**Background**

Survey firms map quarries, farms and power lines from sites with no runway. They need a fixed-wing survey drone that takes off and lands vertically and carries a stabilised camera. A specialist maker of small unmanned aircraft will build it and sell it through dealers, who also train users and do repairs.

**Goals**

- Carry a zoom camera of up to 0.3 kg, aimed on any heading from level to straight down.
- Fly for 60 minutes at about 20 m/s, including take-off and landing.
- Lift at least 1.4 times its own weight in hover.
- Take-off mass 11 kg.
- Change batteries in the field without tools.
- Fit wings and lift drives in the field without plugging in any cable by hand.
- Let a dealer replace a leg, a lift motor or a control-surface servo without breaking a glued joint.

**Constraints**

- 100 aircraft a year.
- Span up to 2.8 m. Taken apart for a van, no piece longer than 1.5 m.
- 44.4 V nominal supply, to suit the dealers' chargers.
- Flight loads to 3.8 g. Vertical landings to 3 g, on all feet.
- Stands on short grass with nothing but its feet within 50 mm of the ground.
- Air at -10 to 40 °C, parking in full sun, and light rain.
- The workshop builds small airframes from sheet, printed and machined parts. It has no composite lay-up and nobody trained for it, though it can buy standard composite sections. The volume does not carry large moulding tools.

# The design

## What the brief asks in newtons and watts

My mass sum comes to about 13.0 kg with harness, above the 11 kg asked, so I size everything at 13.0 kg, a weight of 127.5 N.

- **Flight, 3.8 g:** 13.0 × 9.81 × 3.8 / 2 = 242 N of lift a side.
- **Landing, 3 g:** 383 N. With the balance point 29 mm ahead of the rotors' middle, each front leg takes 140 N and the rear leg 102 N.
- **Hover:** the front rotors carry 53%, or 34 N each.
- **Energy:** two six-cell 16 Ah packs in series give 44.4 V and 710 Wh. I plan to use 80%, or 568 Wh.

## Hovering without paying for it in cruise

| Layout | At the brief's limits | Verdict |
|---|---|---|
| Tilting rotors | Saves a pusher drive of about 0.4 kg, but puts a pivot and actuator under each tilting rotor's thrust | A jam in transition can lose the aircraft |
| Wing with separate tail | A tail behind the rear rotor discs needs booms of about 1.4 m | Packs, but adds surfaces, servos and joints |
| Flying wing, four fixed lift rotors, one pusher | No rotor tilts; two elevons control pitch and roll | Chosen |

The span is 2.50 m. Panels and body give about 1.03 m², so cruise at 20 m/s needs a lift coefficient of 0.51. Sweeping the leading edge 31° puts the elevons behind the balance point. Winglets supply directional stability.

The lift rotors are 394 mm across, on booms 433 mm either side of the middle. The rear discs clear the trailing edge by about 19 mm in plan. A 17 inch rotor would use all of that, so I accept a smaller disc and more speed.

## Skins without lay-up

| Skin | Why it wins or loses |
|---|---|
| Moulded plastic | Tools for metre-long panels, for 100 sets a year |
| Printed nylon | Similar mass, with extra joints in every panel |
| Vacuum-formed ABS, 0.8 mm wing, 1.0 mm body | One simple form for each half; chosen |

The price is mass: the skins alone weigh about 1.9 kg. Thin sheet also buckles, so ABS stringers are bonded to it. Printed strips join the skins inside the leading edge and close the torsion box.

ABS grows far more than carbon. Over the 936 mm of spar outboard of the boom, a 40 K rise moves the skin about 3 mm. The spar is therefore bonded only near the root and at the boom rib; the outer ribs and tip slide on it.

## Carrying lift through a joint that comes apart

- **Main joiner:** a 25/23 mm carbon tube. The panel carries about two thirds of 242 N, centred 433 mm out from the joint: 70 N m on 435 mm³ is 160 MPa.
- **Spar:** a 16/13 mm carbon tube. Beyond the joiner, 125 N at 422 mm along the sweep gives 53 N m on 227 mm³, or 233 MPa. This is the weaker section. I take 400 MPa as the limit for bought tube.
- **Rear joiner:** 12 mm, in a slotted wing sleeve. It sets incidence and leaves fore-and-aft location to the main joiner.
- **Boom:** a 28 × 1 mm tube in 7075-T6. A rotor's 55 N at 370 mm from the pylon bolt gives 20 N m. This runs on between the two bolts, past the 13.5 mm lead holes, where the bare tube sees about 61 MPa. Three times that at a hole's edge is 183 MPa, against a yield of 460 MPa.

Each wing is held by two grooved pins, each caught by an M4 screw from below. Two M5 bolts hold each boom. Floating blind-mate connectors join the circuits as the pieces close.

## Five propellers, two elevons, two camera axes

| Axis | Needs | Has |
|---|---|---|
| Front lift rotor | 0.80 N m in hover, 1.3 at 55 N | 0.87 rated, 1.4 peak |
| Pusher | 0.44 N m in cruise, 1.07 at 50 N | 0.7 rated, 1.25 peak |
| Elevon | 7 N at 27 mm = 0.19 N m, with full dynamic pressure on it | 0.8 rated, 1:1 linkage |
| Tilt | 0.3 kg, 5 mm off balance: 0.015 N m | 0.04 rated |
| Pan | About 0.02 N m to reach 120°/s in 0.1 s | 0.1 rated |

The lift and pusher motors are direct-drive outrunners. The camera axes use frameless motors without gears, so there is no backlash in the picture. Pan turns endlessly on two 6803 bearings through a slip ring; tilt runs on two 6801 bearings. Four buffers of 4 N/mm under about 0.8 kg float the gimbal at about 22 Hz, well below the rotors' 100 Hz.

## What each family is made of

| Pieces | Material and process | What the process asks |
|---|---|---|
| Shells, hatch, wing skins | ABS, vacuum-formed and routed | Open halves, split at the chord plane |
| Bulkheads, longerons, keels, trays, most ribs | Plywood, laser-cut | Flat parts with laps and tabs that locate each other |
| Stringers, rear spars | ABS sheet, routed | Straight strips |
| Elevons, winglets, pylons, boom and tip ribs, ball, feet | PA12, powder-printed | Powder escapes from closed cells |
| Legs | 7075-T6 sheet, laser-cut | Flat blades, tapped |
| Motor mounts, pod covers, fork cheeks | 6061-T6, milled; mounts also turned | Open pockets |
| Pan housing, cap and shaft | 6061-T6, turned | Running seats cut in one chucking |
| Main spars, joiners, most sleeves | Bought carbon tube | Cut to length |

Motors, propellers, speed controllers, servos, autopilot, radio and connectors are bought.

## Current and cables

Full thrust draws 4 × 30 + 25 = 145 A; the battery contacts are rated 180 A. A power board gives each of the five speed controllers its own 40 A fuse. The lift controllers sit on finned pod covers in the rotor wash. Leads run through the ribs, down the pylons and inside the booms. Passages in pylons and pods are 11.5 mm, so an 11 mm plug can be threaded through.

## Standing on turf

With legs 60 mm shorter, an upright pusher blade would stop 11.5 mm from the ground, 38.5 mm short of what is asked, and landing would rely on the controller parking it. These legs hold it at 71.5 mm, which leaves 21.5 mm for feet that sink.

In a drifting landing I count on turf gripping a front foot with 0.8 of its 140 N, or 112 N sideways, 273 mm below the socket. A blade 26 mm wide in 3.42 mm sheet would bend at about 85 N. In 5 mm sheet it holds 460 MPa × 108 mm³ / 273 mm = 182 N. The upright 140 N also presses on the bent blade, which lowers that to about 140 N.

The bare end of a blade would press on the turf with 1.75 MPa and cut in. Each leg therefore has a printed foot of 40 × 50 mm bonded on, which presses with 0.08 MPa; a dealer changes leg and foot as one. The blades narrow towards the feet, so all this costs only about 0.07 kg. It also puts about 24 cm² more into the wind, or 0.6 N of drag at 20 m/s, which the cruise figures include.

## Building it and keeping it flying

The gimbal well, grille and keels are bonded into the belly. The main frame follows with its electronics aboard, then the joiner sleeves, and the back closes the body. Each wing is built on its lower skin. At rigging, the batteries go in first to steady the body, then the wings, then the booms. Three quarter-turn studs release the hatch, and hook-and-loop straps hold the packs. A 14 mm foam block ahead of, between or behind the packs shifts the balance about 2 mm either way.

## Check against the brief

| Target | Verdict |
|---|---|
| 0.3 kg camera, all headings, level to down | Missed in part. Pan is endless and tilt runs from 10° up to 100° down, but looking aft at level the belly hides most of the picture's upper half and the legs cross the view, down to about 34° below level. Will the buyer accept turning the aircraft for that view? If not, ball, legs and pusher need a new layout, because a lower ball would still look through the propeller |
| 60 min | To be tested. 568 Wh less 73 for two minutes' hover (49 A × 44.4 V), then about 425 W (0.44 N m at 7,000 rpm is 323 W, plus losses and electronics): 70 min |
| Lift 1.4 × weight | Met on the motor ratings: 1.62 when the front rotors reach 55 N, and 1.62 × 288 / 313 = 1.49 at the same speed in air at 40 °C |
| 11 kg | Missed: about 13.0 kg. Without any skins it would still be 11.1 kg, so I ask the buyer: may 13.0 kg stand, or shall packs 2 kg lighter, with about half the energy, cut the flight to well under 60 minutes? The packs sit 128 mm ahead of the balance point, so lighter ones also move it 2 × 128 / 11 = 23 mm aft, and the body's contents must then be laid out anew |
| Batteries without tools | Met |
| No cables plugged at wings or lift drives | Met |
| Dealer repairs | Met: all three are screwed in |
| Span 2.8 m; pieces 1.5 m | Met: 2.50 m; longest pieces: a wing with winglet, 1.36 m corner to corner, and a boom with its rotors in line, 1.37 m |
| 44.4 V | Met |
| 3.8 g | To be tested: spar at 233 MPa, bonds unproven |
| 3 g landing | To be tested: legs at about 13 MPa, sockets unproven |
| 50 mm clearance | Met: 71.5 mm under a pusher blade that stops upright. With the blades parked level the lowest point is the camera ball, at 126 mm |
| Heat, cold and rain | To be tested. The hatch is sealed and the switch well drained; the lift motors are open. Packs at -10 °C give less energy, so the flight time must be measured there too |
| 100 a year | Not shown yet. The processes need no large moulding tools, but the workshop's hours for about two aircraft a week must be worked out |

Weak spots, both still open:

- A foot that digs in can meet more than the 112 N sideways that I count on, and the leg sockets are unproven under such a load.
- Flying without the gimbal moves the balance about 19 mm aft, so each aircraft needs a dummy weight of the same mass, still to be drawn, which hangs from the gimbal plate by the same four screws.

Release waits for a test of the legs, loaded sideways on turf. It also waits for the 3.8 g and 3 g load tests, for the flight-time and weather tests, for the sum of the workshop's hours, and for the buyer's answers on mass and aft view. The model below has neither the dummy weight nor lighter packs nor a new camera layout.

design.py (build123d, millimetres) builds the pieces and their assembly, and ends with product, the parts list, where each made piece names the folder of its shop programs. Its other words: bodies: what moves as one, the first standing still; joins: how the copies of a body hold; joints: a tree, each at 0 in the pose drawn; loops: pins that close a linkage; cables: drawn only; order: each copy with the way it comes from, and how far; show: about six seconds of the product at work; yearly: how many are made in a year; spec: the ratings, loads, sizes and flows of such a product; drives: what moves each axis; tools: tool points with their payload; balances: it walks, flies, swims or balances. Part 1 of 5:

FILE: design.py
"""Tailless VTOL survey drone: flying wing, four lift rotors on two booms, pusher, camera ball.

x runs to port, y aft, z up. The pieces are laid out from an origin 60 above the floor, under the middle
of the four rotors; STAND and on_floor then measure the whole aircraft from the floor.
"""

import math
from functools import cache

from build123d import *


# ---------------------------------------------------------------- sizes
UP, DOWN = 1, -1
GLUE, COAT = 0.1, 0.04  # bond line against the skins, paint on them
FIT = 0.3  # play of printed and laser-cut seats
PLY = 3
PITCH = {2: 0.4, 2.5: 0.45, 3: 0.5, 4: 0.7, 5: 0.8, 6: 1}
CLEAR = {2: 2.4, 2.2: 2.6, 2.5: 2.9, 2.9: 3.3, 3: 3.4, 4: 4.5, 5: 5.5, 6: 6.6}
PILOT = {2.2: 1.7, 2.9: 2.3}
BLIND = {2: 7, 2.5: 8, 3: 9}  # depth of tapped holes

# Wing
ROOT_X, TIP_X, ROOT_GAP = 270, 1245, 1
ROOT_LE, ROOT_TE, TIP_LE, TIP_TE = -261, 207, 317, 551
BLUNT, BLUNT_RAMP = 5, (115, 200)  # the trailing edge ends this far short of the aerofoil's point, 1 thick; where that begins on the body
CHORD_Z, INCIDENCE, DIHEDRAL = 218, 3, 1
FOIL_TOP, FOIL_BOTTOM = (0.15, 0.17, 0.11, 0.09), (0.12, 0.08, 0.11, 0.14)  # shape weights of a reflexed 10% aerofoil
WING_WALL, BODY_WALL = 0.8, 1.0
RIBS = (600, 780, 930, 1080)
ROOT_T, TIP_RIB, PYLON_RIB = 9, 8, 20  # widths of the ribs that carry the spar
SEAM_LAP, STRIP_WALL, RIB_NOSE, STRIP_JOINT = 12, 0.9, 13, 758  # strips behind the seams: lap on each shell; where ribs begin
SPAR_D, SPAR_BORE, SPAR_ROOT, SPAR_TIP = 16, 13, (285, -184.5, 5), (1237, 383, 2.5)
STRINGERS, ROOT_STRINGERS = (0.3, 0.45, 0.6), (0.2, 0.48)  # shares of the chord
STRINGER_LENGTH, BAY_STRINGER, STRINGER_H, STRINGER_T = 560, 152, 6, 2
JOINERS = ((-60, 229.5, 25, 23), (58, 220, 12, 9))  # y, z, diameter, bore
SLEEVE_WALL, JOINER_PLAY, SLEEVE_END, JOINER_LENGTH = 1, 0.1, 440, 879.6
LOCK_X, LOCKS, LOCK_D = 248, ((-31, 218), (95, 217)), 8
REAR_SLOT = 1.6  # fore-and-aft room of the rear joiner in a wing
LOCK_NECK, LOCK_GROOVE, LOCK_BORE, LOCK_FLOOR = 5.4, 4.6, 8.8, 8.5
PLUG_Y, PLUG_Z, PLUG_W, PLUG_H = 10, 222.5, 40, 14  # wing connector
COLLAR = 1.8  # wall of the sponge collars in which one half of each blind connector floats
WINGLET = ((-47, 385, 420, 3), (-28, 352, 482, 5.5), (-7, 322, 541, 7), (0, 316, 550, 7), (320, 547, 638, 4.5), (332, 562, 634, 2.5))  # z, front, rear, thickness
WINGLET_SCREWS, WINGLET_SEAT = ((356, 2), (478, 0)), 3.5
WINGLET_CELLS = (((0.04, 0.33), 380), ((0.36, 0.78), 413))  # shares of the chord, y of the vent

# Elevon and its linkage; the linkage is measured from the horn's place on the hinge line
ELEVON_IN, ELEVON_OUT, HINGE_Y, HINGE_Z, HINGE_SWEEP = 630, 1155, 273, -0.6, 20
HINGES, HORN_X = (655, 890, 1125), 693
ELEVON_END_GAP, ELEVON_NOSE, SKIN_GAP, REAR_SPAR_Y = 2.5, 2.2, 0.8, -4.5
ARM, ROD, THROW = 26, 130, 25
HORN_SCREWS, HORN_SEAT = ((-10.5, 12), (2.5, 12)), -7.5
COVER = (-56, 19, -160, -96)
COVER_SCREWS = [(x, y) for x in (COVER[0] + 5, COVER[1] - 5) for y in (COVER[2] + 5, COVER[3] - 5)]
BLISTER = ((-157, 7, 16), (-152, 13, 26), (-144, 16.5, 33), (-132, 17, 35), (-120, 17, 35), (-108, 17, 34))  # y, width, depth
SERVO = (-41, -6, -138, -108)
SERVO_EARS, SERVO_T = ((-24, -142), (-24, -104)), 10
HINGE_BLOCK, HINGE_HOLE = (14, 7.5, 6), 3.2

# Centre body: control sections from the middle outward.
# x, nose y, tail y, tail (0.5 round, 1 sharp), four weights above the parting, four below
BODY_ROWS = (
    (0, -560, 560, 0.5, 150, 193, 163, 82, 242, 244, 129, 67),
    (26, -548, 520, 0.5, 137, 182, 161, 91, 234, 232, 138, 67),
    (50, -531, 330, 0.5, 131, 153, 160, 109, 216, 199, 173, 95),
    (73, -496, 262, 0.5, 131, 123, 147, 111, 184, 152, 170, 106),
    (96, -407, 215, 0.6, 143, 97, 120, 99, 143, 100, 128, 89),
    (124, -360, 185, 0.8, 139, 78, 93, 85, 101, 55, 78, 65),
    (168, -323, 176, 1.0, 108, 71, 75, 75, 71, 36, 49, 49),
)
NOSE_Y, DROOP, DROOP_FROM, TAIL_Y = -558, 40, -270, 432
SEAM = 0.08  # each shell ends this far from the parting
HATCH = ((0, -395), (48, -380), (83, -335), (103, -250), (105, -160), (104, -60), (101, 40), (90, 115), (55, 146), (0, 152))  # half outline
HATCH_GAP, HATCH_LIP, LIP_DEPTH = 0.5, 9, 10.4
HATCH_STUDS, STUD_D, STUD_WIRE, RECEPTACLE = ((93, -60), (-93, -60), (0, 141)), 5, -6.5, (8, -10.6, -2.6)  # quarter-turn fasteners
RAIL_X, RAIL_ENDS, RAIL_H, TONGUE_W = 80, (-285, 85), 8, 24  # under the hatch
WELL_Y, WELL_D, WELL_TOP = -331, 158, 214
WELL_SCREWS = [(85 * math.cos(a), WELL_Y + 85 * math.sin(a)) for a in map(math.radians, (10, 90, 170, 270))]
GRILLE, GRILLE_SPINE, INTAKE, VENT = (-74, 74, -210, -103), 16, (-13, 13, -211, -202), (-13, 13, 384, 422)
GRILLES = [(GRILLE[0], -GRILLE_SPINE, *GRILLE[2:]), (GRILLE_SPINE, *GRILLE[1:])]
GRILLE_SCREWS = [(x, y) for x in (-70, 70) for y in (-217, -95)] + [(0, -109)]
NOSE_VENTS, NOSE_VENT_D = ((36, -533), (-36, -533)), 5
SWITCH_WELL, SWITCH_FLOOR = (-174, -120, -224, -124), 247
ISOLATOR_AT, ARMING_AT, WELL_DRAIN = (-147, -158), (-140, -209), (-152.5, -194)
DRAINS = ((57, 55), (-57, 55))
AERIAL_Y, PROBE_Y, PROBE_Z, PROBE_D, PROBE_LENGTH, PROBE_HOLE = -182, -556, 210, 4, 57, 6.35
PROBE_INSIDE, PROBE_SCREW, AERIAL_SEAT = 116, -2.5, 0.8  # the probe's hoses end within reach of the hatch

# Frames
NOSE_FRAME, FRONT_FRAME, MID_FRAME, REAR_FRAME = -534, -236, 42, 244
NOSE_W, NOSE_SPREAD = 30, 1.025  # the former's width; the outer skin over it is that much wider
KEEL_X, KEEL_RISE, KEEL_RIM = 28.5, 164, 12
LONGERON_X, LONGERON_ENDS, LAP_Z, SILL_Z = 98, (-250, 146), 215, 240
BATTERY, BAY_Y, BATTERY_Z, TRIM = (180, 65, 74), -157, 192, 14  # the trim block goes ahead of, between or behind the packs
BATTERY_YS = [BAY_Y + s * (BATTERY[1] + TRIM) / 2 for s in (-1, 1)]  # the aircraft balances 29 ahead of the rotors' middle and 43 ahead of its neutral point
BAY_LOAD, BAY_WALL, BAY_TOP = 2 * BATTERY[1] + TRIM, 2 * BAY_Y - FRONT_FRAME, 256
STRAP_X, STRAP_W, TAB, BUMPER_T, PAD_T, WALL_TAB = 48, 20, 40, 6, 5, (196, 208)
SADDLE_H, SERIES_Y, SERIES, MAIN_PLUG = 34, -52, (48, 28, 16), (26, 14, 20)  # series socket; width, thickness and grip of a battery plug
POWER_Y, AVIONICS_Y, TRAY_Z = -3, 108, 208
SHELF_Z, SHELF_LENGTH = 232, 52
CLIP_H, CLIP_Y, KEEL_CLIP = 4, -92, (155, 180)  # a clipped cable's centre over its seat; places of the clips
LOOM_ZS, MAIN_ZS, SILL_GAP_Z = (248, 258), (209, 199), 232.5  # heights of the cables outside the longerons
# Standoffs of the power board
STANDOFF_M = 3  # both threads, major diameter
STANDOFF_PITCH = 0.5  # thread pitch
STANDOFF_L = 6  # length of the hexagon, the height that it gives
STANDOFF_STUD = 6  # stud length
STANDOFF_AF = 5.5  # width across flats
STANDOFF_DEPTH = 4.5  # female thread depth
BOARD, SPACER = (150, 76, 1.6), STANDOFF_L
BOARD_HOLES = [(x, y) for x in (-71, 71) for y in (-33, 33)] + [(0, 33), (10, -10)]
BOARD_PLUS, BOARD_MINUS, BOARD_INLET = (-21, -30), (19.5, -30), 5  # pads and sockets, on the board
BOARD_OUTLETS, OUTLET_PITCH = [(x, -28) for x in (34, 46, -42, -54, 58)], 7.2  # the four lift drives, the pusher
BOARD_SOCKETS = {name: (x, 32) for name, x in (("starboard servo", -61), ("airspeed", -50), ("power A", -34.5), ("power B", -15), ("data", 12), ("gimbal", 28), ("radio", 44), ("port servo", 61))}
RADIO_X, UNIT_HOLES, COAX_AT = 63, ((0, -12), (0, 12)), (-6, 16)
AUTOPILOT_PADS, PAD = [(x, y) for x in (-38, 18) for y in (-14, 14)], 5
SINK_Y, SINK_Z, SINK, FINS, FIN = -156, 147, (50, 76, 3), (-23, -17.5, -12, 12, 17.5, 23), (1.5, 8)
SINK_SCREWS = ((0, -33), (0, 33))
ESC, ESC_EARS = (22, 56, 12), ((-6.5, -32), (-6.5, 32))
PHASE_D, PHASE_PLUG, PHASE_SOCKET, ESC_OUTLET = 11, 9, 12, 5  # three-pole motor connector: diameter, lengths, place on the pusher's controller
PLUG_WAY = 11.5  # every hole that such a plug is threaded through
SENSOR_X, SENSOR_Y, SENSOR_EARS = -56, -324, ((-19, 0), (19, 0))
AUTOPILOT, RADIO, RECEIVER, SENSOR, CONTROLLER, INDEX = (82, 48, 18), (34, 54, 14), (40, 44, 13), (30, 18, 12), (44, 18, 9), (10, 9, 8)
# Latching plugs: width, height, ways, pitch, amperes a way. A socket lies at x, y, looks along an angle, and takes one kind.
PLUGS = {
    "Small plug": (6.4, 4.4, 3, 1.25, 2), "Bus plug": (7.6, 4.4, 4, 1.25, 2), "Signal plug": (9, 4.4, 5, 1.25, 2),
    "Payload plug": (10, 5, 4, 2, 3), "Power plug": (14, 5, 6, 2, 3), "Slip ring plug": (15, 5.6, "2 x 9", 1.25, 2),
}
PLUG_DEPTH = 4
AUTOPILOT_SOCKETS = (
    (-25, -24, -90, "Power plug"), (-5, -24, -90, "Power plug"), (22, -24, -90, "Signal plug"),  # both supplies, data
    (41, -14, 0, "Signal plug"), (-41, -14, 180, "Signal plug"),  # wings
    (41, 10, 0, "Bus plug"), (-41, 10, 180, "Small plug"), (10, 24, 90, "Bus plug"),  # pusher, arming switch, satellite receiver
)
RADIO_SOCKETS, RECEIVER_SOCKETS, SENSOR_SOCKETS = ((8, 27, 90, "Payload plug"), (-7, 27, 90, "Signal plug")), ((0, -22, -90, "Bus plug"),), ((-6, 9, 90, "Bus plug"),)
CONTROLLER_SOCKETS = ((13, 9, 90, "Payload plug"), (0, 9, 90, "Small plug"), (-12, 9, 90, "Signal plug"), (0, -9, -90, "Slip ring plug"), (22, 0, 0, "Signal plug"))
ESC_SOCKETS, INDEX_SOCKETS = ((11, 18, 0, "Small plug"), (11, 4, 0, "Bus plug")), ((0, INDEX[1] / 2, 90, "Small plug"),)

FLOOR = -60  # an upright pusher blade clears it by 71.5
FOOT, FOOT_SOLE, FOOT_GRIP, FOOT_GROOVE = (40, 50), 4, (12, 28, 8), 20
FRONT_FOOT, REAR_FOOT, LEG_TIP = -157, 322, 8  # y of the feet; half the width of a leg's end
LEG_X, LEG_T, LEG_END = 244, 5, FLOOR + FOOT_SOLE
LEG_CHEEK = 11  # a socket reaches this far inboard of its leg, against a drifting landing
FRONT_LEG = ((-212, 238), (-186, 238), (-186, 213), (-179, 212), (-191, 202), (FRONT_FOOT + LEG_TIP, LEG_END), (FRONT_FOOT - LEG_TIP, LEG_END), (-217, 205), (-217, 215), (-212, 215))
FRONT_LEG_SCREWS = ((-206, 230), (-192, 230))
REAR_LEG = ((285, 182), (311, 182), (311, 151), (318, 151), (305, 141), (REAR_FOOT + LEG_TIP, LEG_END), (REAR_FOOT - LEG_TIP, LEG_END), (280, 145), (280, 151), (285, 151))
REAR_LEG_SCREWS = ((291, 174), (305, 174))
SHOE = (-22, 22, 256, 330)
SHOE_BOSS = (-8, 8, 280, 316)
SHOE_SCREWS = [(x, y) for x in (-15, 15) for y in (264, 322)]
SHOE_SKIN_HOLE = 4.5  # the shoe's screws pass the belly freely wherever its boss sits in the window

# Booms and lift drives
BOOM_X, BOOM_Z, BOOM_D, BOOM_WALL = 433, 184, 28, 1
ROTOR_Y, ROTOR_D, CANT = 490, 394, 5
PYLON_ENDS, PYLON_W, BOLT_Y, BOLT_SEAT, LEAD_Y, LEAD_HOLE = (-150, 222), 14, 120, 225, 12, 13.5
RIVET_NUT, BUSH_D, BUSH_FLANGE = (7, 11, 10, 1), 9, (12, 1.5)  # shank, length, head, its height; the bolts' sleeves
BOOM_PLUG, MATE_Z, MATE_GAP, BOOM_PLUG_H, BOOM_SOCKET_H, BOOM_COLLAR = (10, 36), 209, 0.4, 9, 15, 5  # the boom's connector
PEG, PEG_D, PEG_TOP = (3.5, 90), 5, 217  # outboard of the boom's middle, so that a boom fits its own wing only
POD_D, POD_TOP, POD_BOTTOM, POD_FLOOR, POD_BORE = 60, 16, -7, 3, 55
COOLER_T, COOLER_BASE, COOLER_EDGE, COOLER_RING, COOLER_SINK = 5.5, 1.5, 2, (POD_BORE / 2 - 0.1, POD_BORE / 2 - 1.6, 1), 5.4  # the pod's finned cover
COOLER_GROOVES, GROOVE_W, GROOVE_PITCH = 7, 3.2, 5
POD_BOARD, POD_BAR, POD_OUTLET = (34, 34, 4.8), (-17, 6, 6, 17), (-11, 3.4)  # the speed controller in a pod
COLLAR_LINE = (60, 0.9, 0.4)  # the groove round a pod's socket: place, width, depth
SOCKET_D, SOCKET_FLOOR, SOCKET_END, SOCKET_PIN, SOCKET_GAP = 31.6, 35, 80, 66, 0.15
NECK_Y, NECK_W, NECK_H, NECK_FLARE = 48, 33, 2 * POD_TOP, 24  # where the socket's cone begins, blank width and height, cone angle
BOTTOM_STEP, POD_PASSAGE, PASSAGE_FROM, PIN_HOLE = 33, PLUG_WAY, 20, 3.1
POD_SCREWS, POD_THREAD, POD_LEAD, POD_LEAD_D, POD_EYE = ((-21, -11), (21, 11)), 2.5, (15, 0), PLUG_WAY, 11
LIFT_MOTOR, PUSHER_MOTOR = (57, 27, 15), (42, 48, 32)  # diameter, height, stack
MOTOR_PCD, MOTOR_SHAFT, HUB_SCREWS, HUB_H, CLAMP_D, CLAMP_T = 30, 6, ((0, -6), (0, 6)), 8, 20, 1.9
LIFT_BLADE = ((6, 14, 0, 0, 7), (20, 13, 0, 20, 5), (40, 34, 0, 36, 4), (56, 42, 3, 34, 3.5), (125, 30, 1, 19, 2.4), (ROTOR_D / 2, 19, -1, 9, 1.4))  # radius, chord, lag, twist, thickness

# Pusher
PUSHER_Z, PUSHER_D, PUSHER_ANGLE = 202, 381, -3
FIREWALL_T, MOUNT_L, MOUNT_D, MOUNT_FLANGE, MOUNT_PCD = 3.04, 52, 43, 55, 49
FIREWALL_SOCKETS, MOUNT_LEAD = (8, -8), (0, 13)  # phase and index sockets over the axis; the leads' way to the motor
COWL = ((432.5, 56, 39, 208), (475, 47, 35, 205), (515, 35, 29, 203), (545, 25, 23, 202), (569, 17, 17, 202))  # y, half width, half height, z
COWL_SCREWS, COWL_SEAT, COWL_THREAD = (14, 38), 25.5, 2  # along the mount, over its axis
COWL_OUTLETS = ((-6, 112), (6, 112))  # cooling air leaves on top, behind the motor
SPINNER_Y, SPINNER_D, SPINNER_L, PUSHER_HUB, BACKPLATE_T = 570, 32, 35, 12, 3
PUSHER_BLADE = ((5, 11, 0, 0, 8), (19, 12, 0, 25, 6), (42, 27, 1, 34, 5), (70, 37, 2, 25, 4), (130, 27, 1, 14, 2.6), (PUSHER_D / 2, 17, 0, 10, 1.4))

# Gimbal, measured from the ball's centre
BALL_Y, BALL_Z, BALL_D, BALL_WALL, DRUM, WINDOW_D = -324, 122, 112, 1.5, 33, 42
TILT = (-10, 100)
DRUM_SIDE, LID_D, WINDOW_SEAT = 4, 83, 49.5
LID_SCREWS = [(37 * math.cos(a), 37 * math.sin(a)) for a in map(math.radians, (50, 130, 270))]  # clear of the cheek
CAMERA_SCREWS, CAMERA_W = ((-22, -10), (-22, 10)), 38
AXLE_PCD, AXLE_FLANGE, STOP_R, STOP_HOLE = 20, 26, 21.5, 2.97
CHEEK_IN, CHEEK_OUT, CHEEK_RING, CHEEK_W, CHEEK_D, CHEEK_FLAT, RING_D = 34.5, 40.5, 48, 26, 50, 24, 36
CHEEK_SLOT, CHEEK_SLOT_FROM, CHEEK_SCREW = 5, 27, 6
CHEEK_DOWEL, DOWEL_PRESS, DOWEL_SLIP, DOWEL_DEPTH = 10.5, 1.98, 2.03, 6
TILT_BEARING, TILT_STATOR, TILT_STACK = (12, 21, 5), 32, 43
FORK_Z, FORK_T, FORK_D = 61, 4, 86
PAN_BEARING, PAN_BEARINGS, PAN_STATOR, PAN_STACK, PAN_ENCODER = (17, 26, 5), (68, 98), 40, 78, 90
PAN_ROTOR, PAN_SPACER = 8, 4
HOUSING_D, HOUSING_TOP, HOUSING_PCD, CAP_BOTTOM, CAP_TOP, SLIP_PCD = 52, 101, 46, 97.8, 107, 18.4
PLATE, PLATE_T, BUFFER, BUFFER_SEAT, BUFFER_NUT = 96, 2.28, 15, 2.5, 4
BUFFERS = [(x, y) for x in (-35, 35) for y in (-35, 35)]
CONTROLLER_Y = 38
CAP_SINK, FORK_SINK = (4.2, 2.5), (6.2, 2)  # counterbores: diameter, depth
HOOD, HOOD_BOTTOM, HOOD_SCREWS = (-23, 23, 31, 66), 20, ((-11, 37), (11, 37))

# Turned outlines: radius, place along the axis, chamfer
BUSH_OUT = ((3, -10), (5, -0.2), (3.1, -0.2), (3.1, 2.6), (5, 2.6), (5, 4.5))
LOCK_FLANGE = ROOT_X + ROOT_GAP + ROOT_T + GLUE - LOCK_X
LOCK_OUT = ((LOCK_D / 2, -7, 1), (LOCK_D / 2, LOCK_FLANGE), (6, LOCK_FLANGE), (6, LOCK_FLANGE + 2))
BOLT_SLEEVE = BOLT_SEAT - BOOM_Z - BOOM_D / 2 - RIVET_NUT[3]
SLEEVE_OUT = ((BUSH_D / 2, -BOLT_SLEEVE, 0.5), (BUSH_D / 2, -BUSH_FLANGE[1]), (BUSH_FLANGE[0] / 2, -BUSH_FLANGE[1]), (BUSH_FLANGE[0] / 2, 0))
MOUNT_OUT = ((MOUNT_FLANGE / 2, 0, 0.3), (MOUNT_FLANGE / 2, 3, 0.3), (MOUNT_D / 2, 3), (MOUNT_D / 2, MOUNT_L, 0.5))
MOUNT_IN = ((19.5, 0, 0.5), (19.5, MOUNT_L - 3), (5, MOUNT_L - 3), (5, MOUNT_L))
BACKPLATE_OUT = ((SPINNER_D / 2, 0, 0.3), (SPINNER_D / 2, 1.5), (14.4, 1.5), (14.4, BACKPLATE_T, 0.3))
AXLE_OUT, AXLE_BORE = ((AXLE_FLANGE / 2, 31, 0.3), (AXLE_FLANGE / 2, 34), (7.25, 34), (7.25, 35.5), (5.99, 35.5), (5.99, CHEEK_RING, 0.5)), 8
SHAFT_OUT = ((FORK_D / 2, FORK_Z, 0.5), (FORK_D / 2, FORK_Z + FORK_T, 0.5), (9.75, FORK_Z + FORK_T), (9.75, 68), (8.49, 68), (8.49, 103, 0.5))
SHAFT_IN = ((6.5, FORK_Z), (6.5, 65), (2.55, 65), (2.55, 81), (6.5, 81), (6.5, 103))
GROOVE_R, SHAFT_GROOVES = 8.1, ((73, 74.1), (96.9, 98))  # DIN 471, 17 x 1
HOUSING_OUT = ((HOUSING_D / 2, 66, 0.5), (HOUSING_D / 2, HOUSING_TOP, 0.3))
HOUSING_IN = ((11.75, 66), (11.75, 68), (13.02, 68), (13.02, 73, 0.4), (19.5, 73), (19.5, PAN_STACK), (20.03, PAN_STACK), (20.03, HOUSING_TOP, 0.4))
CAP_OUT = ((20, CAP_BOTTOM, 0.4), (20, HOUSING_TOP), (HOUSING_D / 2, HOUSING_TOP, 0.3), (HOUSING_D / 2, CAP_TOP, 0.3))
CAP_IN = ((13.01, CAP_BOTTOM, 0.4), (13.01, 104), (6.4, 104), (6.4, CAP_TOP))


def circle(pcd, count, start=0):
    """Places on a bolt circle."""
    turns = [math.radians(start + 360 * k / count) for k in range(count)]
    return [(pcd / 2 * math.cos(a), pcd / 2 * math.sin(a)) for a in turns]


MOTOR_SCREWS, MOUNT_SCREWS = circle(MOTOR_PCD, 4, 45), circle(MOUNT_PCD, 4, 45)
HANGER_SCREWS, CAP_SCREWS = circle(HOUSING_PCD, 4), circle(HOUSING_PCD, 2, 45)
AXLE_SCREWS, SLIP_SCREWS = circle(AXLE_PCD, 3, 90), circle(SLIP_PCD, 3, 30)
CHEEK_MID = (CHEEK_IN + CHEEK_OUT) / 2
FORK_SCREWS = [(s * CHEEK_MID, y) for s in (1, -1) for y in (-CHEEK_SCREW, CHEEK_SCREW)]
FORK_DOWELS = [(s * CHEEK_MID, y) for s in (1, -1) for y in (-CHEEK_DOWEL, CHEEK_DOWEL)]
PAN_LEAD_ANGLE, PAN_LEAD_Z, PAN_LEAD_D = 115, 94, 10.5


# ---------------------------------------------------------------- the aircraft's lines
def wing_row(x):
    """The wing's section at x, in the form of BODY_ROWS."""
    out = (abs(x) - ROOT_X) / (TIP_X - ROOT_X)
    nose, tail = ROOT_LE + out * (TIP_LE - ROOT_LE), ROOT_TE + out * (TIP_TE - ROOT_TE)
    return (x, nose, tail, 1, *(w * (tail - nose) for w in FOIL_TOP + FOIL_BOTTOM))


NET = ((-BODY_ROWS[1][0], *BODY_ROWS[1][1:]), *BODY_ROWS, *(wing_row(ROOT_X + step) for step in (-50, 0, 50)))
SPANS = len(NET) - 3


def faired(s, column):
    """One column of the body's rows as a cubic B-spline, from the middle (s = 0) to the root (s = SPANS)."""
    k = min(int(s), SPANS - 1)
    t = s - k
    a, b, c, d = (row[column] for row in NET[k : k + 4])
    return (a * (1 - t) ** 3 + b * (3 * t**3 - 6 * t * t + 4) + c * (1 + 3 * t * (1 + t - t * t)) + d * t**3) / 6


@cache
def body_row(x):
    s = abs(x) / ROOT_X * SPANS
    for _ in range(5):
        here = faired(s, 0)
        s += (abs(x) - here) * 1e-4 / (faired(s + 1e-4, 0) - here)
    return (x, *(faired(s, column) for column in range(1, 12)))


def parting(x, y):
    """Height of the seam between back and belly: the wing's chord plane, drooped at the nose."""
    droop = DROOP * max((y - DROOP_FROM) / (NOSE_Y - DROOP_FROM), 0) ** 2
    rise = math.tan(math.radians(DIHEDRAL)) * (x * x + ROOT_X**2) / (2 * ROOT_X)
    return CHORD_Z - math.tan(math.radians(INCIDENCE)) * y + rise - droop


BODY, PANEL = (body_row, parting), (wing_row, lambda x, y: 0)
STATIONS = [math.copysign(faired(abs(k) / 4, 0), k) for k in range(-4 * SPANS, 4 * SPANS + 1)]
IN_BODY, IN_PANEL = BODY_WALL + GLUE, WING_WALL + GLUE


def outside(form, side, x, t):
    """A point of the outer surface; t runs from 0 at the nose to pi / 2 at the tail."""
    row = form[0](x)
    fall = max(math.cos(t), 0)
    u = 1 - fall ** (1 / row[3])
    a, b, c, d = row[4:8] if side == UP else row[8:12]
    weight = a * (1 - u) ** 3 + 3 * u * (1 - u) * (b * (1 - u) + c * u) + d * u**3
    y = row[1] + u * (row[2] - row[1])
    return Vector(x, y, form[1](x, y) + side * weight * math.sqrt(u) * fall)


def trailing_edge(form, x):
    """y of the trimmed trailing edge; inboard the trim runs out, and the body's edge is round."""
    return form[0](x)[2] - BLUNT * min((x - BLUNT_RAMP[0]) / (BLUNT_RAMP[1] - BLUNT_RAMP[0]), 1)


def normal(form, side, x, t):
    across = outside(form, side, x + 0.01, t) - outside(form, side, x - 0.01, t)
    along = outside(form, side, x, min(t + 1e-4, math.pi / 2)) - outside(form, side, x, max(t - 1e-4, 0))
    return across.cross(along).normalized() * side


def under(form, side, x, t, depth):
    """The point that lies depth inside the surface."""
    return outside(form, side, x, t) - normal(form, side, x, t) * depth


def chord_angle(form, x, y):
    _, nose, tail, sharp = form[0](x)[:4]
    return math.acos(min(max((tail - y) / (tail - nose), 0), 1) ** sharp)


@cache
def height(form, side, x, y, depth=0):
    """z of the surface that lies depth inside the skin, over the place x, y."""
    a, b = x, y
    for _ in range(4 if depth else 1):
        p = under(form, side, a, chord_angle(form, a, b), depth)
        a, b = a + x - p.X, b + y - p.Y
    return p.Z


def on_skin(side, x, y):
    """A place on the body's skin, with z pointing out of it."""
    t = chord_angle(BODY, x, y)
    return Plane(outside(BODY, side, x, t), z_dir=normal(BODY, side, x, t))


def section_points(form, side, x, depth, seam=0.0, count=28):
    """Half a section at that depth, from the nose to the tail, ending seam short of the parting."""
    ends = []
    for far in (0, math.pi / 2):
        near = math.pi / 4
        for _ in range(26):
            t = (near + far) / 2
            p = under(form, side, x, t, depth)
            near, far = (t, far) if side * (p.Z - form[1](p.X, p.Y)) > seam else (near, t)
        ends.append(far)
    return [under(form, side, x, ends[0] + (ends[1] - ends[0]) * k / count, depth) for k in range(count + 1)]


def curve(points, closed=False):
    return Edge.make_spline([Vector(p) for p in points], periodic=closed, parameters=list(range(len(points) + closed)))


def loop(first, second):
    """Two curves, joined by straight ends."""
    return Wire([curve(first), Edge.make_line(first[-1], second[-1]), curve(second[::-1]), Edge.make_line(second[0], first[0])])


def foil(side, x, depth):
    """Half the wing's section in the plane at x; inner points are slid along the span into that plane."""
    here, beyond = (section_points(PANEL, side, at, depth, SEAM, 20) for at in (x, x + 10))
    return [p + (q - p) * ((x - p.X) / (q.X - p.X)) for p, q in zip(here, beyond)]


@cache
def body_shell(side):
    wires = []
    for x in STATIONS:
        outer, inner = (section_points(BODY, side, x, depth, SEAM) for depth in (0, BODY_WALL))
        if x in (STATIONS[0], STATIONS[-1]):
            inner = [Vector(x, p.Y, p.Z) for p in inner]
        wires.append(loop(outer, inner))
    return Solid.make_loft(wires)


def steps(a, b, count, bunch=1):
    return [a + (b - a) * (k / count) ** bunch for k in range(count + 1)]


def level(form, x, y, what):
    """A plain height, or (side, depth) under the skin."""
    return Vector(x, y, height(form, what[0], x, y, what[1]) if isinstance(what, tuple) else what)


def layer(form, plan, first, second):
    """The solid between two levels over a rectangle."""
    xs, ys = (steps(a, b, max(round((b - a) / 14), 4)) for a, b in (plan[:2], plan[2:]))
    return Solid.make_loft([loop(*([level(form, x, y, what) for y in ys] for what in (first, second))) for x in xs])


def band(outline, profile):
    """A ring that follows the body's skin round an opening; profile: (offset from the opening, level)."""
    rails = [curve([level(BODY, x, y, what) for x, y in outline(out)], closed=True) for out, what in profile]
    return Solid(Shell([Face.make_surface_from_curves(a, b) for a, b in zip(rails, rails[1:] + rails[:1])])).fix()


@cache
def hatch_outline(out):
    rim = Edge.make_spline([Vector(p) for p in HATCH] + [Vector(-x, y) for x, y in HATCH[-2:0:-1]], periodic=True)
    points = [rim @ share + (rim % share).cross(Vector(0, 0, out)) for share in steps(0, 1, 72)[:-1]]
    return [(p.X, p.Y) for p in points]


def well_outline(out):
    return [(x, WELL_Y + y) for x, y in circle(WELL_D + 2 * out, 36, 45)]


def rib_outline(form, faces, y0, y1, top, bottom, at=0):
    """A fore-and-aft plate's outline that stays inside the skins at each of its faces."""
    ys = steps(y0, y1, 24, 1.6)
    upper = [(at, y, min(height(form, UP, x, y, top) for x in faces)) for y in ys]
    lower = [(at, y, max(height(form, DOWN, x, y, bottom) for x in faces)) for y in ys]
    return Face(loop(lower, upper))


def frame_outline(y, half, thickness=PLY):
    """A bulkhead's outline, laid flat as x, z."""
    faces, xs = (y - thickness / 2, y + thickness / 2), steps(-half, half, 48)
    upper = [(x, min(height(BODY, UP, x, at, IN_BODY) for at in faces)) for x in xs]
    lower = [(x, max(height(BODY, DOWN, x, at, IN_BODY) for at in faces)) for x in xs]
    return Face(loop(lower, upper))


def hinge_y(x, behind=0):
    return HINGE_Y + (x - ELEVON_IN) * math.tan(math.radians(HINGE_SWEEP)) + behind / math.cos(math.radians(HINGE_SWEEP))


def on_hinge(x):
    return Pos(x, hinge_y(x), HINGE_Z) * Rot(0, 0, HINGE_SWEEP)


def spar_at(x):
    return Vector(SPAR_ROOT) + SPAR_WAY * ((x - SPAR_ROOT[0]) / SPAR_WAY.X)


def bond_line(side, x, share):
    """A point inside a wing's skin, at a share of the chord."""
    return under(PANEL, side, x, math.acos(1 - share), IN_PANEL)


def stringer_place(side, x, share):
    start = bond_line(side, x, share)
    return Plane(start, bond_line(side, TIP_X, share) - start, normal(PANEL, side, x, math.acos(1 - share))).location


def strip_section(form, x, depth, edge=0.0):
    """Outside and inside of a strip that laps both shells at a seam; edge is 0 at the nose and pi / 2 at the tail."""
    reach = {}
    for side in (DOWN, UP):
        reach[side] = -0.1 if edge else 0.1
        for _ in range(6):
            reach[side] *= (SEAM_LAP / (outside(form, side, x, edge + reach[side]) - outside(form, side, x, edge)).length) ** 0.7

    def at_share(share, inward):
        side = UP if share >= 0 else DOWN
        return under(form, side, x, edge + abs(share) * reach[side], depth + inward)

    return [at_share(share, 0) for share in steps(-1, 1, 10)], [at_share(share, STRIP_WALL * (1 + (1 - abs(share)) ** 2)) for share in steps(-1, 1, 4)]


def starboard(place):
    """The place on the other side of the aircraft."""
    p = Plane(place)
    return Plane((-p.origin.X, p.origin.Y, p.origin.Z), (p.x_dir.X, -p.x_dir.Y, -p.x_dir.Z), (-p.z_dir.X, p.z_dir.Y, p.z_dir.Z)).location


FLIP, TO_PORT, AFT = Rot(180, 0, 0), Plane.YZ.location, Rot(-90, 0, 0)
WING = Pos(0, 0, CHORD_Z) * Rot(-INCIDENCE, 0, 0) * Rot(0, -DIHEDRAL, 0)
LEVEL = WING.inverse()  # the aircraft's axes, as the wing's pieces see them
LINK = on_hinge(HORN_X)
SPAR_WAY = (Vector(SPAR_TIP) - Vector(SPAR_ROOT)).normalized()
SPAR = Plane(SPAR_ROOT, z_dir=SPAR_WAY)
SPAR_LENGTH = round((Vector(SPAR_TIP) - Vector(SPAR_ROOT)).length)
REAR_SPAR = LINK * Pos(0, REAR_SPAR_Y, -HINGE_Z) * Rot(0, 0, -90)
SERVO_BAY = (655, 790, 110, 232)  # the stretch of skin round the servo cover
BOOM = Pos(BOOM_X, 0, BOOM_Z)
BOLTS, LEADS = ((0, -BOLT_Y), (0, BOLT_Y)), ((0, -LEAD_Y), (0, LEAD_Y))
PUSHER = Pos(0, TAIL_Y, PUSHER_Z) * AFT
SPINNER = Pos(0, SPINNER_Y, PUSHER_Z) * AFT * Rot(0, 0, PUSHER_ANGLE)
BALL = Pos(0, BALL_Y, BALL_Z)
PAN_LEAD = Pos(0, 0, PAN_LEAD_Z) * Rot(0, 0, PAN_LEAD_ANGLE) * TO_PORT
SERVO_MOUTH = Pos(SERVO[0], (SERVO[2] + SERVO[3]) / 2, 0) * Rot(0, 0, 180)
ESC_MOUTH = Pos(ESC_OUTLET, ESC[1] / 2, ESC[2] / 2) * Rot(90, 0, 0)
POD_MOUTH, POD_INLET = Pos(POD_OUTLET[0], POD_BAR[2], POD_OUTLET[1]) * AFT, Pos(0, POD_BAR[3], 0) * Rot(90, 0, 0)
CONNECTOR = Pos(ROOT_X, PLUG_Y, PLUG_Z) * Rot(-INCIDENCE, 0, 0) * TO_PORT


# ---------------------------------------------------------------- features
def bosses(places, d, z0, z1, on=Plane.XY, mode=Mode.ADD):
    with BuildSketch(on.offset(z0)) as rounds:
        with Locations(*places):
            Circle(d / 2)
    extrude(rounds.sketch, z1 - z0, dir=on.z_dir, mode=mode)


def holes(places, d, z0, z1, on=Plane.XY):
    bosses(places, d, z0, z1, on, Mode.SUBTRACT)


def long_hole(place, d, longer, z0, z1, on=Plane.XY, mode=Mode.SUBTRACT):
    with BuildSketch(on.offset(z0)) as shape:
        with Locations(place):
            SlotOverall(d + longer, d) if longer else Circle(d / 2)
    extrude(shape.sketch, z1 - z0, dir=on.z_dir, mode=mode)


def pad(plan, z0, z1, radius=0, on=Plane.XY, mode=Mode.ADD):
    x0, x1, y0, y1 = plan
    with BuildSketch(on.offset(z0)) as shape:
        with Locations(((x0 + x1) / 2, (y0 + y1) / 2)):
            RectangleRounded(x1 - x0, y1 - y0, radius) if radius else Rectangle(x1 - x0, y1 - y0)
    extrude(shape.sketch, z1 - z0, dir=on.z_dir, mode=mode)


def pocket(plan, z0, z1, radius=0, on=Plane.XY):
    pad(plan, z0, z1, radius, on, Mode.SUBTRACT)


def around(w, h, x=0, y=0):
    return (x - w / 2, x + w / 2, y - h / 2, y + h / 2)


def grown(plan, by):
    return (plan[0] - by, plan[1] + by, plan[2] - by, plan[3] + by)


def prism(points, z0, z1):
    rim = curve([(x, y, z0) for x, y in points], closed=True)
    return Solid.extrude(Face(Wire([rim.trim(k / 12, (k + 1) / 12) for k in range(12)])), (0, 0, z1 - z0))


def chamfered(outer, inner):
    """The outside and the inside of a turned piece, with their chamfers; inner may be a plain bore's diameter."""
    if not isinstance(inner, tuple):
        inner = ((inner / 2, outer[0][1]), (inner / 2, outer[-1][1]))
    ring, corners = [*outer, *inner[::-1]], []
    for k, (r, z, *size) in enumerate(ring):
        beside = [ring[k - 1][:2], ring[(k + 1) % len(ring)][:2]] if size else []
        share = [size[0] / math.dist((r, z), p) for p in beside]
        corners.append([(r + (p[0] - r) * f, z + (p[1] - z) * f) for p, f in zip(beside, share)] or [(r, z)])
    return sum(corners[: len(outer)], []), sum(corners[len(outer) :], [])[::-1]


def lathe_section(outer, inner=0):
    out, bore = chamfered(outer, inner)
    with BuildSketch(Plane.XZ) as half:
        Polygon(*out, *bore[::-1], align=None)
    return half.sketch


def mirrored(part):
    with BuildPart() as other:
        mirror(part, Plane.YZ)
    return other.part


CENTRE = [(0, 0)]


# ---------------------------------------------------------------- body: skins and what is let into them
LEG_SLOTS = [around(LEG_T + 1.2, 29, s * LEG_X, (FRONT_LEG[0][0] + FRONT_LEG[1][0]) / 2) for s in (1, -1)]
BELLY_WINDOWS = [(plan, 4) for plan in GRILLES] + [(INTAKE, 3), (VENT, 3), (grown(SHOE_BOSS, 0.5), 2)] + [(slot, 1.7) for slot in LEG_SLOTS]
BELLY_HOLES = [((s * LOCK_X, y), 12) for s in (1, -1) for y, _ in LOCKS] + [(at, 5) for at in DRAINS] + [(WELL_DRAIN, 7)]
SINK_POSTS = [(x, SINK_Y + y) for x, y in SINK_SCREWS]


def trim_tail():
    """Cuts a shell off at the firewall and along both trailing edges."""
    pocket((-80, 80, TAIL_Y, 600), 100, 300)
    for s in (1, -1):
        edge = [(s * x, trailing_edge(BODY, x), 100) for x in steps(BLUNT_RAMP[0] - 10, ROOT_X + 10, 35)]
        extrude(Face(loop(edge, [(x, y + 40, z) for x, y, z in edge])), 200, dir=(0, 0, 1), mode=Mode.SUBTRACT)


def make_belly():
    with BuildPart() as belly:
        add(body_shell(DOWN))
        trim_tail()
        add(prism(well_outline(0), 100, 250), mode=Mode.SUBTRACT)
        with BuildSketch(Plane.XY.offset(100)):
            for (x0, x1, y0, y1), radius in BELLY_WINDOWS:
                with Locations(((x0 + x1) / 2, (y0 + y1) / 2)):
                    RectangleRounded(x1 - x0, y1 - y0, radius)
            for at, d in BELLY_HOLES:
                with Locations(at):
                    Circle(d / 2)
        extrude(amount=150, mode=Mode.SUBTRACT)
        holes([(0, PROBE_Z)], PROBE_HOLE, -PROBE_Y - 6, -PROBE_Y + 6, Plane.XZ)
        holes(SINK_POSTS, CLEAR[3], 120, 140)
        for places, d in ((WELL_SCREWS + GRILLE_SCREWS, CLEAR[2.2]), (NOSE_VENTS, NOSE_VENT_D), (SHOE_SCREWS, SHOE_SKIN_HOLE)):
            with Locations(*(on_skin(DOWN, *at) for at in places)):
                Cylinder(d / 2, 6, mode=Mode.SUBTRACT)
    return belly.part


def make_back():
    with BuildPart() as back:
        add(body_shell(UP))
        trim_tail()
        add(prism(hatch_outline(0), 200, 330), mode=Mode.SUBTRACT)
        pocket(SWITCH_WELL, 240, 330, 6)
        holes([(0, PROBE_Z)], PROBE_HOLE, -PROBE_Y - 6, -PROBE_Y + 6, Plane.XZ)
    return back.part


def make_hatch():
    with BuildPart() as hatch:
        add(body_shell(UP))
        add(prism(hatch_outline(-HATCH_GAP), 200, 330), mode=Mode.INTERSECT)
        with Locations(*(on_skin(UP, *at) for at in HATCH_STUDS)):
            Cylinder(CLEAR[STUD_D] / 2, 6, mode=Mode.SUBTRACT)
        holes(CENTRE, CLEAR[6], -3, 3, on_skin(UP, 0, AERIAL_Y))
    return hatch.part


def make_hatch_rail():
    """Stiffens an edge of the hatch between its fasteners."""
    with BuildPart() as rail:
        upper = [Vector(0, y, height(BODY, UP, RAIL_X + PLY / 2, y, IN_BODY)) for y in steps(*RAIL_ENDS, 16)]
        extrude(Face(loop([p - (0, 0, RAIL_H) for p in upper], upper)), PLY / 2, both=True)
    return rail.part


def make_hatch_tongue():
    """Hooks 4 under the frame's lip at the front."""
    lip, half = HATCH[0][1] + HATCH_LIP, TONGUE_W / 2
    with BuildPart() as tongue:
        add(layer(BODY, (-half, half, lip - 4, lip + 20), (UP, IN_BODY), (UP, LIP_DEPTH + 2.8)))
        add(layer(BODY, (-half - 2, half + 2, lip - 6, lip + 2), 320, (UP, LIP_DEPTH + FIT)), mode=Mode.SUBTRACT)
        add(layer(BODY, (-half - 2, half + 2, lip + 5, lip + 22), (UP, IN_BODY + 2), 250), mode=Mode.SUBTRACT)
    return tongue.part


def make_hatch_frame():
    """Bonding flange, sunk ledge for the seal, stiffening lip, and a blind boss for each fastener."""
    profile = ((8, IN_BODY), (0.6, IN_BODY), (-0.9, 3), (-HATCH_LIP, 3), (-HATCH_LIP, LIP_DEPTH), (-7, LIP_DEPTH), (-7, 6.3), (-5, 4.6), (1, 4.6), (8, 2.6))
    d, floor, top = RECEPTACLE
    with BuildPart() as frame:
        add(band(hatch_outline, [(out, (UP, depth)) for out, depth in profile]))
        for at in HATCH_STUDS:
            bosses(CENTRE, d + 5, floor - 1.5, -BODY_WALL - 0.2, on_skin(UP, *at))
            holes(CENTRE, d + 2 * GLUE, floor, 0, on_skin(UP, *at))
            holes(CENTRE, d + 1.5, top, 0, on_skin(UP, *at))
    return frame.part


def make_hatch_seal():
    """Foam 3 thick in a gap of 2."""
    with BuildPart() as seal:
        add(band(hatch_outline, [(out, (UP, depth)) for out, depth in ((-1, 0.2), (-4, 0.2), (-4, 3.2), (-1, 3.2))]))
    return seal.part


def make_gimbal_well():
    """The black recess round the ball; its roof carries the gimbal's buffers, the radio and the airspeed sensor."""
    inner, outer, flange = -FIT - 1.2, -FIT, IN_BODY + 1.5
    profile = [(inner, (DOWN, 0)), (outer, (DOWN, 0)), (outer, (DOWN, IN_BODY)), (11, (DOWN, IN_BODY)), (11, (DOWN, flange)), (outer, (DOWN, flange)), (outer, WELL_TOP - 1), (inner, WELL_TOP - 1)]
    sensor, buffers = [(SENSOR_X + x, SENSOR_Y + y) for x, y in SENSOR_EARS], [(x, BALL_Y + y) for x, y in BUFFERS]
    with BuildPart() as well:
        add(band(well_outline, profile))
        bosses([(0, WELL_Y)], WELL_D + 2, WELL_TOP - 2, WELL_TOP)
        for at in WELL_SCREWS:
            bosses(CENTRE, 5.5, -7, -2.2, on_skin(DOWN, *at))
            holes(CENTRE, PILOT[2.2], -7.2, 0, on_skin(DOWN, *at))
        bosses(sensor, 5.5, WELL_TOP - 6, WELL_TOP - 1)
        holes(sensor, PILOT[2.2], WELL_TOP - 6, WELL_TOP)
        holes([(0, BALL_Y)], HOUSING_D + 8, WELL_TOP - 2, WELL_TOP)
        bosses(buffers, 12, WELL_TOP - BUFFER_SEAT, WELL_TOP - 1)
        holes(buffers, CLEAR[4], WELL_TOP - BUFFER_SEAT, WELL_TOP)
        holes([(RADIO_X + x, WELL_Y + y) for x, y in UNIT_HOLES], CLEAR[3], WELL_TOP - 2, WELL_TOP)
    return well.part


def louvre(plan, fields, radius, flange, columns, rows):
    """Slotted fields, flush with the belly, on one flange that is bonded inside."""
    with BuildPart() as rebate:
        add(layer(BODY, grown(plan, flange + 3), (DOWN, IN_BODY), 100))
        for field in fields:
            pocket(grown(field, -FIT), 90, 250, radius)
    with BuildPart() as panel:
        add(layer(BODY, grown(plan, flange), (DOWN, 0), (DOWN, 2.6)))
        add(rebate.part, mode=Mode.SUBTRACT)
        with BuildSketch(Plane.XY.offset(100)):
            for x0, x1, y0, y1 in fields:
                across, along = (x1 - x0 - 5) / columns, (y1 - y0 - 5) / rows
                with Locations(((x0 + x1) / 2, (y0 + y1) / 2)), GridLocations(across, along, columns, rows):
                    Rectangle(across - 3, along - 3)
        extrude(amount=100, mode=Mode.SUBTRACT)
    return panel.part


def make_belly_grille():
    """Both grilles, the intake between them, and posts for the pusher controller's heat sink."""
    with BuildPart() as grille:
        add(louvre(GRILLE, GRILLES, 4, 13, 7, 3))
        pocket(grown(INTAKE, -1), 120, 145, 2)
        for at in SINK_POSTS:
            bosses([at], 8, height(BODY, DOWN, *at, 2), SINK_Z)
        holes(SINK_POSTS, CLEAR[3], 120, SINK_Z)
        for at in GRILLE_SCREWS:
            bosses(CENTRE, 5.5, -7, -2.2, on_skin(DOWN, *at))
            holes(CENTRE, PILOT[2.2], -7.2, 0, on_skin(DOWN, *at))
    return grille.part


def make_tail_vent():
    return louvre(VENT, [VENT], 3, 4, 3, 1)


def make_switch_well():
    """Sunk panel for the isolator and the arming switch; rain leaves it by a pipe through the belly."""
    outfall = round(height(BODY, DOWN, *WELL_DRAIN), 1)
    with BuildPart() as well:
        pad(grown(SWITCH_WELL, -FIT), SWITCH_FLOOR - 2, 290, 6)
        add(layer(BODY, grown(SWITCH_WELL, 3), (UP, 0), 300), mode=Mode.SUBTRACT)
        add(layer(BODY, grown(SWITCH_WELL, 6), (UP, IN_BODY), (UP, 2.6)))
        pocket(grown(SWITCH_WELL, -1.6), SWITCH_FLOOR, 300, 5)
        pocket(around(MAIN_PLUG[1] + FIT, MAIN_PLUG[0] + FIT, *ISOLATOR_AT), SWITCH_FLOOR - 2, SWITCH_FLOOR)
        holes([ARMING_AT], 12 + FIT, SWITCH_FLOOR - 2, SWITCH_FLOOR)
        bosses([WELL_DRAIN], 6.2, outfall, SWITCH_FLOOR - 1)
        holes([WELL_DRAIN], 4, outfall, SWITCH_FLOOR)
    return well.part


def make_probe_bush():
    """Its groove is caught between back and belly; a set screw from below holds the pitot tube."""
    with BuildPart() as bush:
        revolve(lathe_section(BUSH_OUT, PROBE_D + 0.1), Axis.Z)
        holes([(0, PROBE_SCREW)], 2, -6, 0, Plane.XZ)
    return bush.part


def seam_strip(x0, x1, edge):
    """Backs the seam between back and belly, and keeps their edges in line while the glue sets."""
    stations = [x for x in [*STATIONS, ROOT_X + 12] if x0 - 14 < x < x1 + 16]
    wires = []
    for x in stations:
        halves = strip_section(BODY, x, IN_BODY + GLUE, edge)
        if x in (stations[0], stations[-1]):
            halves = [[Vector(halves[0][0].X, p.Y, p.Z) for p in half] for half in halves]
        wires.append(loop(*halves))
    with BuildPart() as strip:
        add(Solid.make_loft(wires))
        pad((x0, x1, -600, TAIL_Y - 42), 150, 300, mode=Mode.INTERSECT)
    return strip.part


@cache
def make_port_front_seam_strip():
    return seam_strip(NOSE_W / 2 + 1, ROOT_X - PLY - 1, 0)


def make_starboard_front_seam_strip():
    return mirrored(make_port_front_seam_strip())


@cache
def make_port_rear_seam_strip():
    """Further out the shells meet in a wedge, on a wide land."""
    return seam_strip(KEEL_X + 11, LONGERON_X - 6, math.pi / 2)


def make_starboard_rear_seam_strip():
    return mirrored(make_port_rear_seam_strip())


# ---------------------------------------------------------------- body: frames
def bulkhead(y, sill, windows):
    """A bulkhead from root to root, cut down under the hatch, with half laps for the longerons."""
    with BuildPart() as frame:
        with BuildSketch(Plane.XZ):
            add(frame_outline(y, ROOT_X - PLY))
            with Locations((0, sill + 50)):
                RectangleRounded(2 * LONGERON_X + 36, 100, 3, mode=Mode.SUBTRACT)
            with Locations((LONGERON_X, LAP_Z + 30), (-LONGERON_X, LAP_Z + 30)):
                Rectangle(PLY + 0.2, 60, mode=Mode.SUBTRACT)
            for x, z, w, h in windows:
                with Locations((x, z), (-x, z)):
                    RectangleRounded(w, h, 4, mode=Mode.SUBTRACT)
        extrude(amount=PLY / 2, both=True)
    return frame.part


def make_nose_former():
    """Backs both shells at the nose against knocks, and steadies the pitot tube."""
    sections = []
    for x in steps(-NOSE_W / 2, NOSE_W / 2, 6):
        end = chord_angle(BODY, x, NOSE_FRAME + 4)
        upper, lower = ([under(BODY, side, x * NOSE_SPREAD, t, IN_BODY) for t in steps(0.005, end, 8)] for side in (UP, DOWN))
        sections.append(Face(loop(*([Vector(x, p.Y, p.Z) for p in half] for half in (lower, upper)))))
    with BuildPart() as frame:
        loft(sections)
        pocket(around(2 * NOSE_W, 20, 0, NOSE_FRAME + 10), 150, 260)
        for s in (1, -1):
            pocket(around(14, 24, NOSE_FRAME - 9, PROBE_Z - 2), s * 6, s * NOSE_W, 6, Plane.YZ)
        holes([(0, PROBE_Z)], PROBE_D + FIT, -NOSE_FRAME, -NOSE_Y, Plane.XZ)
        holes([(0, PROBE_Z)], 2 * (BUSH_OUT[-1][0] + FIT), -PROBE_Y - BUSH_OUT[-1][1], -NOSE_Y, Plane.XZ)
    return frame.part


def make_front_bulkhead():
    return bulkhead(FRONT_FRAME, BAY_TOP, ((0, 168, 80, 26), (134, 236, 52, 26), (195, 237, 50, 16)))

def make_battery_wall():
    """The packs' rear stop, tabbed into both longerons."""
    half = LONGERON_X - PLY / 2
    with BuildPart() as wall:
        pad((-half, half, BATTERY_Z - PLY, BAY_TOP), -PLY / 2, PLY / 2, on=Plane.XZ)
        pad((-half - PLY, half + PLY, *WALL_TAB), -PLY / 2, PLY / 2, on=Plane.XZ)
        for x in (-66, 66):
            pocket(around(40, 44, x, 223), -PLY, PLY, 8, Plane.XZ)
    return wall.part


def make_mid_bulkhead():
    return bulkhead(MID_FRAME, SILL_Z, ((0, 190, 40, 76), (61, 207, 48, 42), (LONGERON_X + 6, SILL_Z, 18, 24), (160, 221, 50, 12)))


def make_rear_bulkhead():
    with BuildPart() as frame:
        with BuildSketch(Plane.XZ):
            add(frame_outline(REAR_FRAME, 70))
            with Locations((0, 197)):
                RectangleRounded(38, 48, 8, mode=Mode.SUBTRACT)
            with Locations((KEEL_X, LAP_Z - 40), (-KEEL_X, LAP_Z - 40)):
                Rectangle(PLY + 0.2, 80, mode=Mode.SUBTRACT)
            with Locations((0, SHELF_Z - PLY / 2)):
                Rectangle(30.2, PLY + 0.2, mode=Mode.SUBTRACT)
        extrude(amount=PLY / 2, both=True)
    return frame.part


def make_longeron():
    side, faces = Plane.YZ, (LONGERON_X - PLY / 2, LONGERON_X + PLY / 2)
    tabs = [(y, BATTERY_Z) for y in BATTERY_YS] + [(POWER_Y, TRAY_Z), (AVIONICS_Y, TRAY_Z)]
    with BuildPart() as longeron:
        extrude(rib_outline(BODY, faces, *LONGERON_ENDS, LIP_DEPTH + 0.6, IN_BODY), PLY / 2, both=True)  # clear of the hatch frame, which takes no flight load
        for y, z, d, _ in JOINERS:
            holes([(y, z)], d + 2 * SLEEVE_WALL + FIT, -PLY, PLY, side)
        for y in (FRONT_FRAME, MID_FRAME):
            pocket(around(PLY + 0.2, 60, y, LAP_Z - 30), -PLY, PLY, on=side)
        for y, z in tabs:
            pocket(around(TAB + 0.2, PLY + 0.2, y, z - PLY / 2), -PLY, PLY, on=side)
        pocket(grown((BAY_WALL - PLY / 2, BAY_WALL + PLY / 2, *WALL_TAB), 0.1), -PLY, PLY, on=side)
        pocket(around(60, 36, -196, 240), -PLY, PLY, 8, side)  # reaches the arming switch's nut
        pocket(around(50, 28, -128, 236), -PLY, PLY, 8, side)  # reaches the isolator's leads
        pocket(around(62, 24, POWER_Y, 227), -PLY, PLY, 6, side)  # leads of the power board
        pocket(around(18, 30, HATCH_STUDS[0][1], 274), -PLY, PLY, 4, side)  # hatch boss
        pocket(around(26, 16, 85, 222), -PLY, PLY, 6, side)  # leads of the autopilot
    return longeron.part


def make_tail_keel():
    """Carries the rear leg and the firewall forward to the mid bulkhead."""
    side, faces, sill = Plane.YZ, (KEEL_X - PLY / 2, KEEL_X + PLY / 2), TRAY_Z - PLY
    with BuildPart() as keel:
        extrude(rib_outline(BODY, faces, MID_FRAME + PLY / 2, TAIL_Y - FIREWALL_T - GLUE, IN_BODY, IN_BODY), PLY / 2, both=True)
        with BuildSketch(side):
            Polygon((0, sill), (KEEL_RISE - 22, sill), (KEEL_RISE, sill + 45), (KEEL_RISE, 320), (0, 320), align=None)  # under tray and hatch
        extrude(amount=PLY, both=True, mode=Mode.SUBTRACT)
        pocket(around(PLY + 0.2, 80, REAR_FRAME, LAP_Z + 40), -PLY, PLY, on=side)
        pocket(around(70, 34, 92, 175), -PLY, PLY, 10, side)
        for y0, y1 in ((KEEL_RISE + 14, REAR_FRAME - 12), (REAR_FRAME + 12, SHOE[3] - 10), (SHOE[3] + 2, TAIL_Y - 18)):
            with BuildSketch(side) as window:
                Polygon(*((y, height(BODY, s, KEEL_X, y) - s * KEEL_RIM) for y, s in ((y0, DOWN), (y1, DOWN), (y1, UP), (y0, UP))), align=None)
                fillet(window.vertices(), 8)
            extrude(amount=PLY, both=True, mode=Mode.SUBTRACT)
    return keel.part


def tray(depth):
    with BuildSketch() as plank:
        Rectangle(2 * LONGERON_X - PLY, depth)
        Rectangle(2 * LONGERON_X + PLY, TAB)
    return plank.sketch


def make_battery_tray():
    """The straps stay threaded through the slots at its ends."""
    with BuildPart() as plank:
        pad(around(2 * LONGERON_X - PLY, BAY_WALL - FRONT_FRAME - PLY), -PLY, 0)
        for s, y in zip((-1, 1), BATTERY_YS):
            pad(around(2 * LONGERON_X + PLY, TAB, 0, y - BAY_Y), -PLY, 0)
            for x in (-STRAP_X, STRAP_X):
                pocket(around(STRAP_W + 0.4, 10, x, s * (BAY_LOAD / 2 + 5)), -PLY, 0)
        pocket(around(120, 96), -PLY, 0, 6)  # reaches the pusher's controller
    return plank.part


def make_power_tray():
    with BuildPart() as plank:
        extrude(tray(BOARD[1] + 4), -PLY)
        holes(BOARD_HOLES, CLEAR[3], -PLY, 0)
        for plan in ((-62, 0, -26, 24), (20, 62, -26, 24)):
            pocket(plan, -PLY, 0, 6)
        pocket((BOARD[0] / 2 + 3, LONGERON_X, -BOARD[1], -TAB / 2), -PLY, 0)  # the pusher's supply
    return plank.part


def make_avionics_tray():
    with BuildPart() as plank:
        extrude(tray(64), -PLY)
        for x, w in ((-74, 24), (-13, 20), (60, 46)):
            pocket(around(w, 36, x), -PLY, 0, 8)
    return plank.part


def make_receiver_shelf():
    with BuildPart() as shelf:
        pad(around(44, SHELF_LENGTH), -PLY, 0)
        pad(around(30, 2 * PLY, 0, SHELF_LENGTH / 2), -PLY, 0)
    return shelf.part


def root_openings(seen, x, slot, rim):
    """Holes for sleeves and connector in the rib at x; seen brings the aircraft's axes into the rib's."""
    for (y, z, d, _), longer in zip(JOINERS, (0, slot)):
        at = (seen * Pos(x, y, z)).position
        long_hole((at.Y, at.Z), d + 2 * SLEEVE_WALL + FIT, longer, -ROOT_T, ROOT_T, Plane.YZ)
    mouth = Plane(seen * Pos(x - ROOT_X, 0, 0) * CONNECTOR)
    pocket(grown(around(PLUG_W, PLUG_H), rim), -ROOT_T, ROOT_T, 2 + rim, Plane((0, mouth.origin.Y, mouth.origin.Z), (0, mouth.x_dir.Y, mouth.x_dir.Z), (1, 0, 0)))


def make_body_rib():
    with BuildPart() as rib:
        extrude(rib_outline(BODY, (ROOT_X - PLY, ROOT_X), ROOT_LE + 3, ROOT_TE - 22, IN_BODY, IN_BODY), PLY / 2, both=True)
        root_openings(Location(), ROOT_X, 0, 0.2)
        holes(LOCKS, LOCK_D + 2, -PLY, PLY, Plane.YZ)
        holes(FRONT_LEG_SCREWS, 6.5, -PLY, PLY, Plane.YZ)
    return rib.part


def make_lock_block():
    """Takes a wing's lock pin with room to spare; a screw comes up through the belly into the pin's groove."""
    with BuildPart() as block:
        pad((-10, ROOT_X - PLY - LOCK_X, -8, 8), -LOCK_FLOOR, 7, 1)
        revolve(TO_PORT * lathe_section(((LOCK_BORE / 2, -11), (LOCK_BORE / 2, 7), (LOCK_D / 2 + 1, 9), (LOCK_D / 2 + 1, 20))), Axis.X, mode=Mode.SUBTRACT)
        holes(CENTRE, 5, -LOCK_FLOOR, 0)
    return block.part


def make_firewall():
    with BuildPart() as wall:
        with BuildSketch(Plane.XZ):
            add(frame_outline(TAIL_Y - FIREWALL_T / 2, 34, FIREWALL_T))
        extrude(amount=FIREWALL_T)
        holes([(0, PUSHER_Z + FIREWALL_SOCKETS[0])], PHASE_D + FIT, 0, FIREWALL_T, Plane.XZ)
        pocket(around(INDEX[0] + FIT, INDEX[2] + FIT, 0, PUSHER_Z + FIREWALL_SOCKETS[1]), 0, FIREWALL_T, on=Plane.XZ)
        holes([(x, PUSHER_Z) for x in (-14, 14)], 10, 0, FIREWALL_T, Plane.XZ)  # cooling air
        holes([(x, PUSHER_Z + z) for x, z in MOUNT_SCREWS], 2.5, 0, FIREWALL_T, Plane.XZ)
    return wall.part
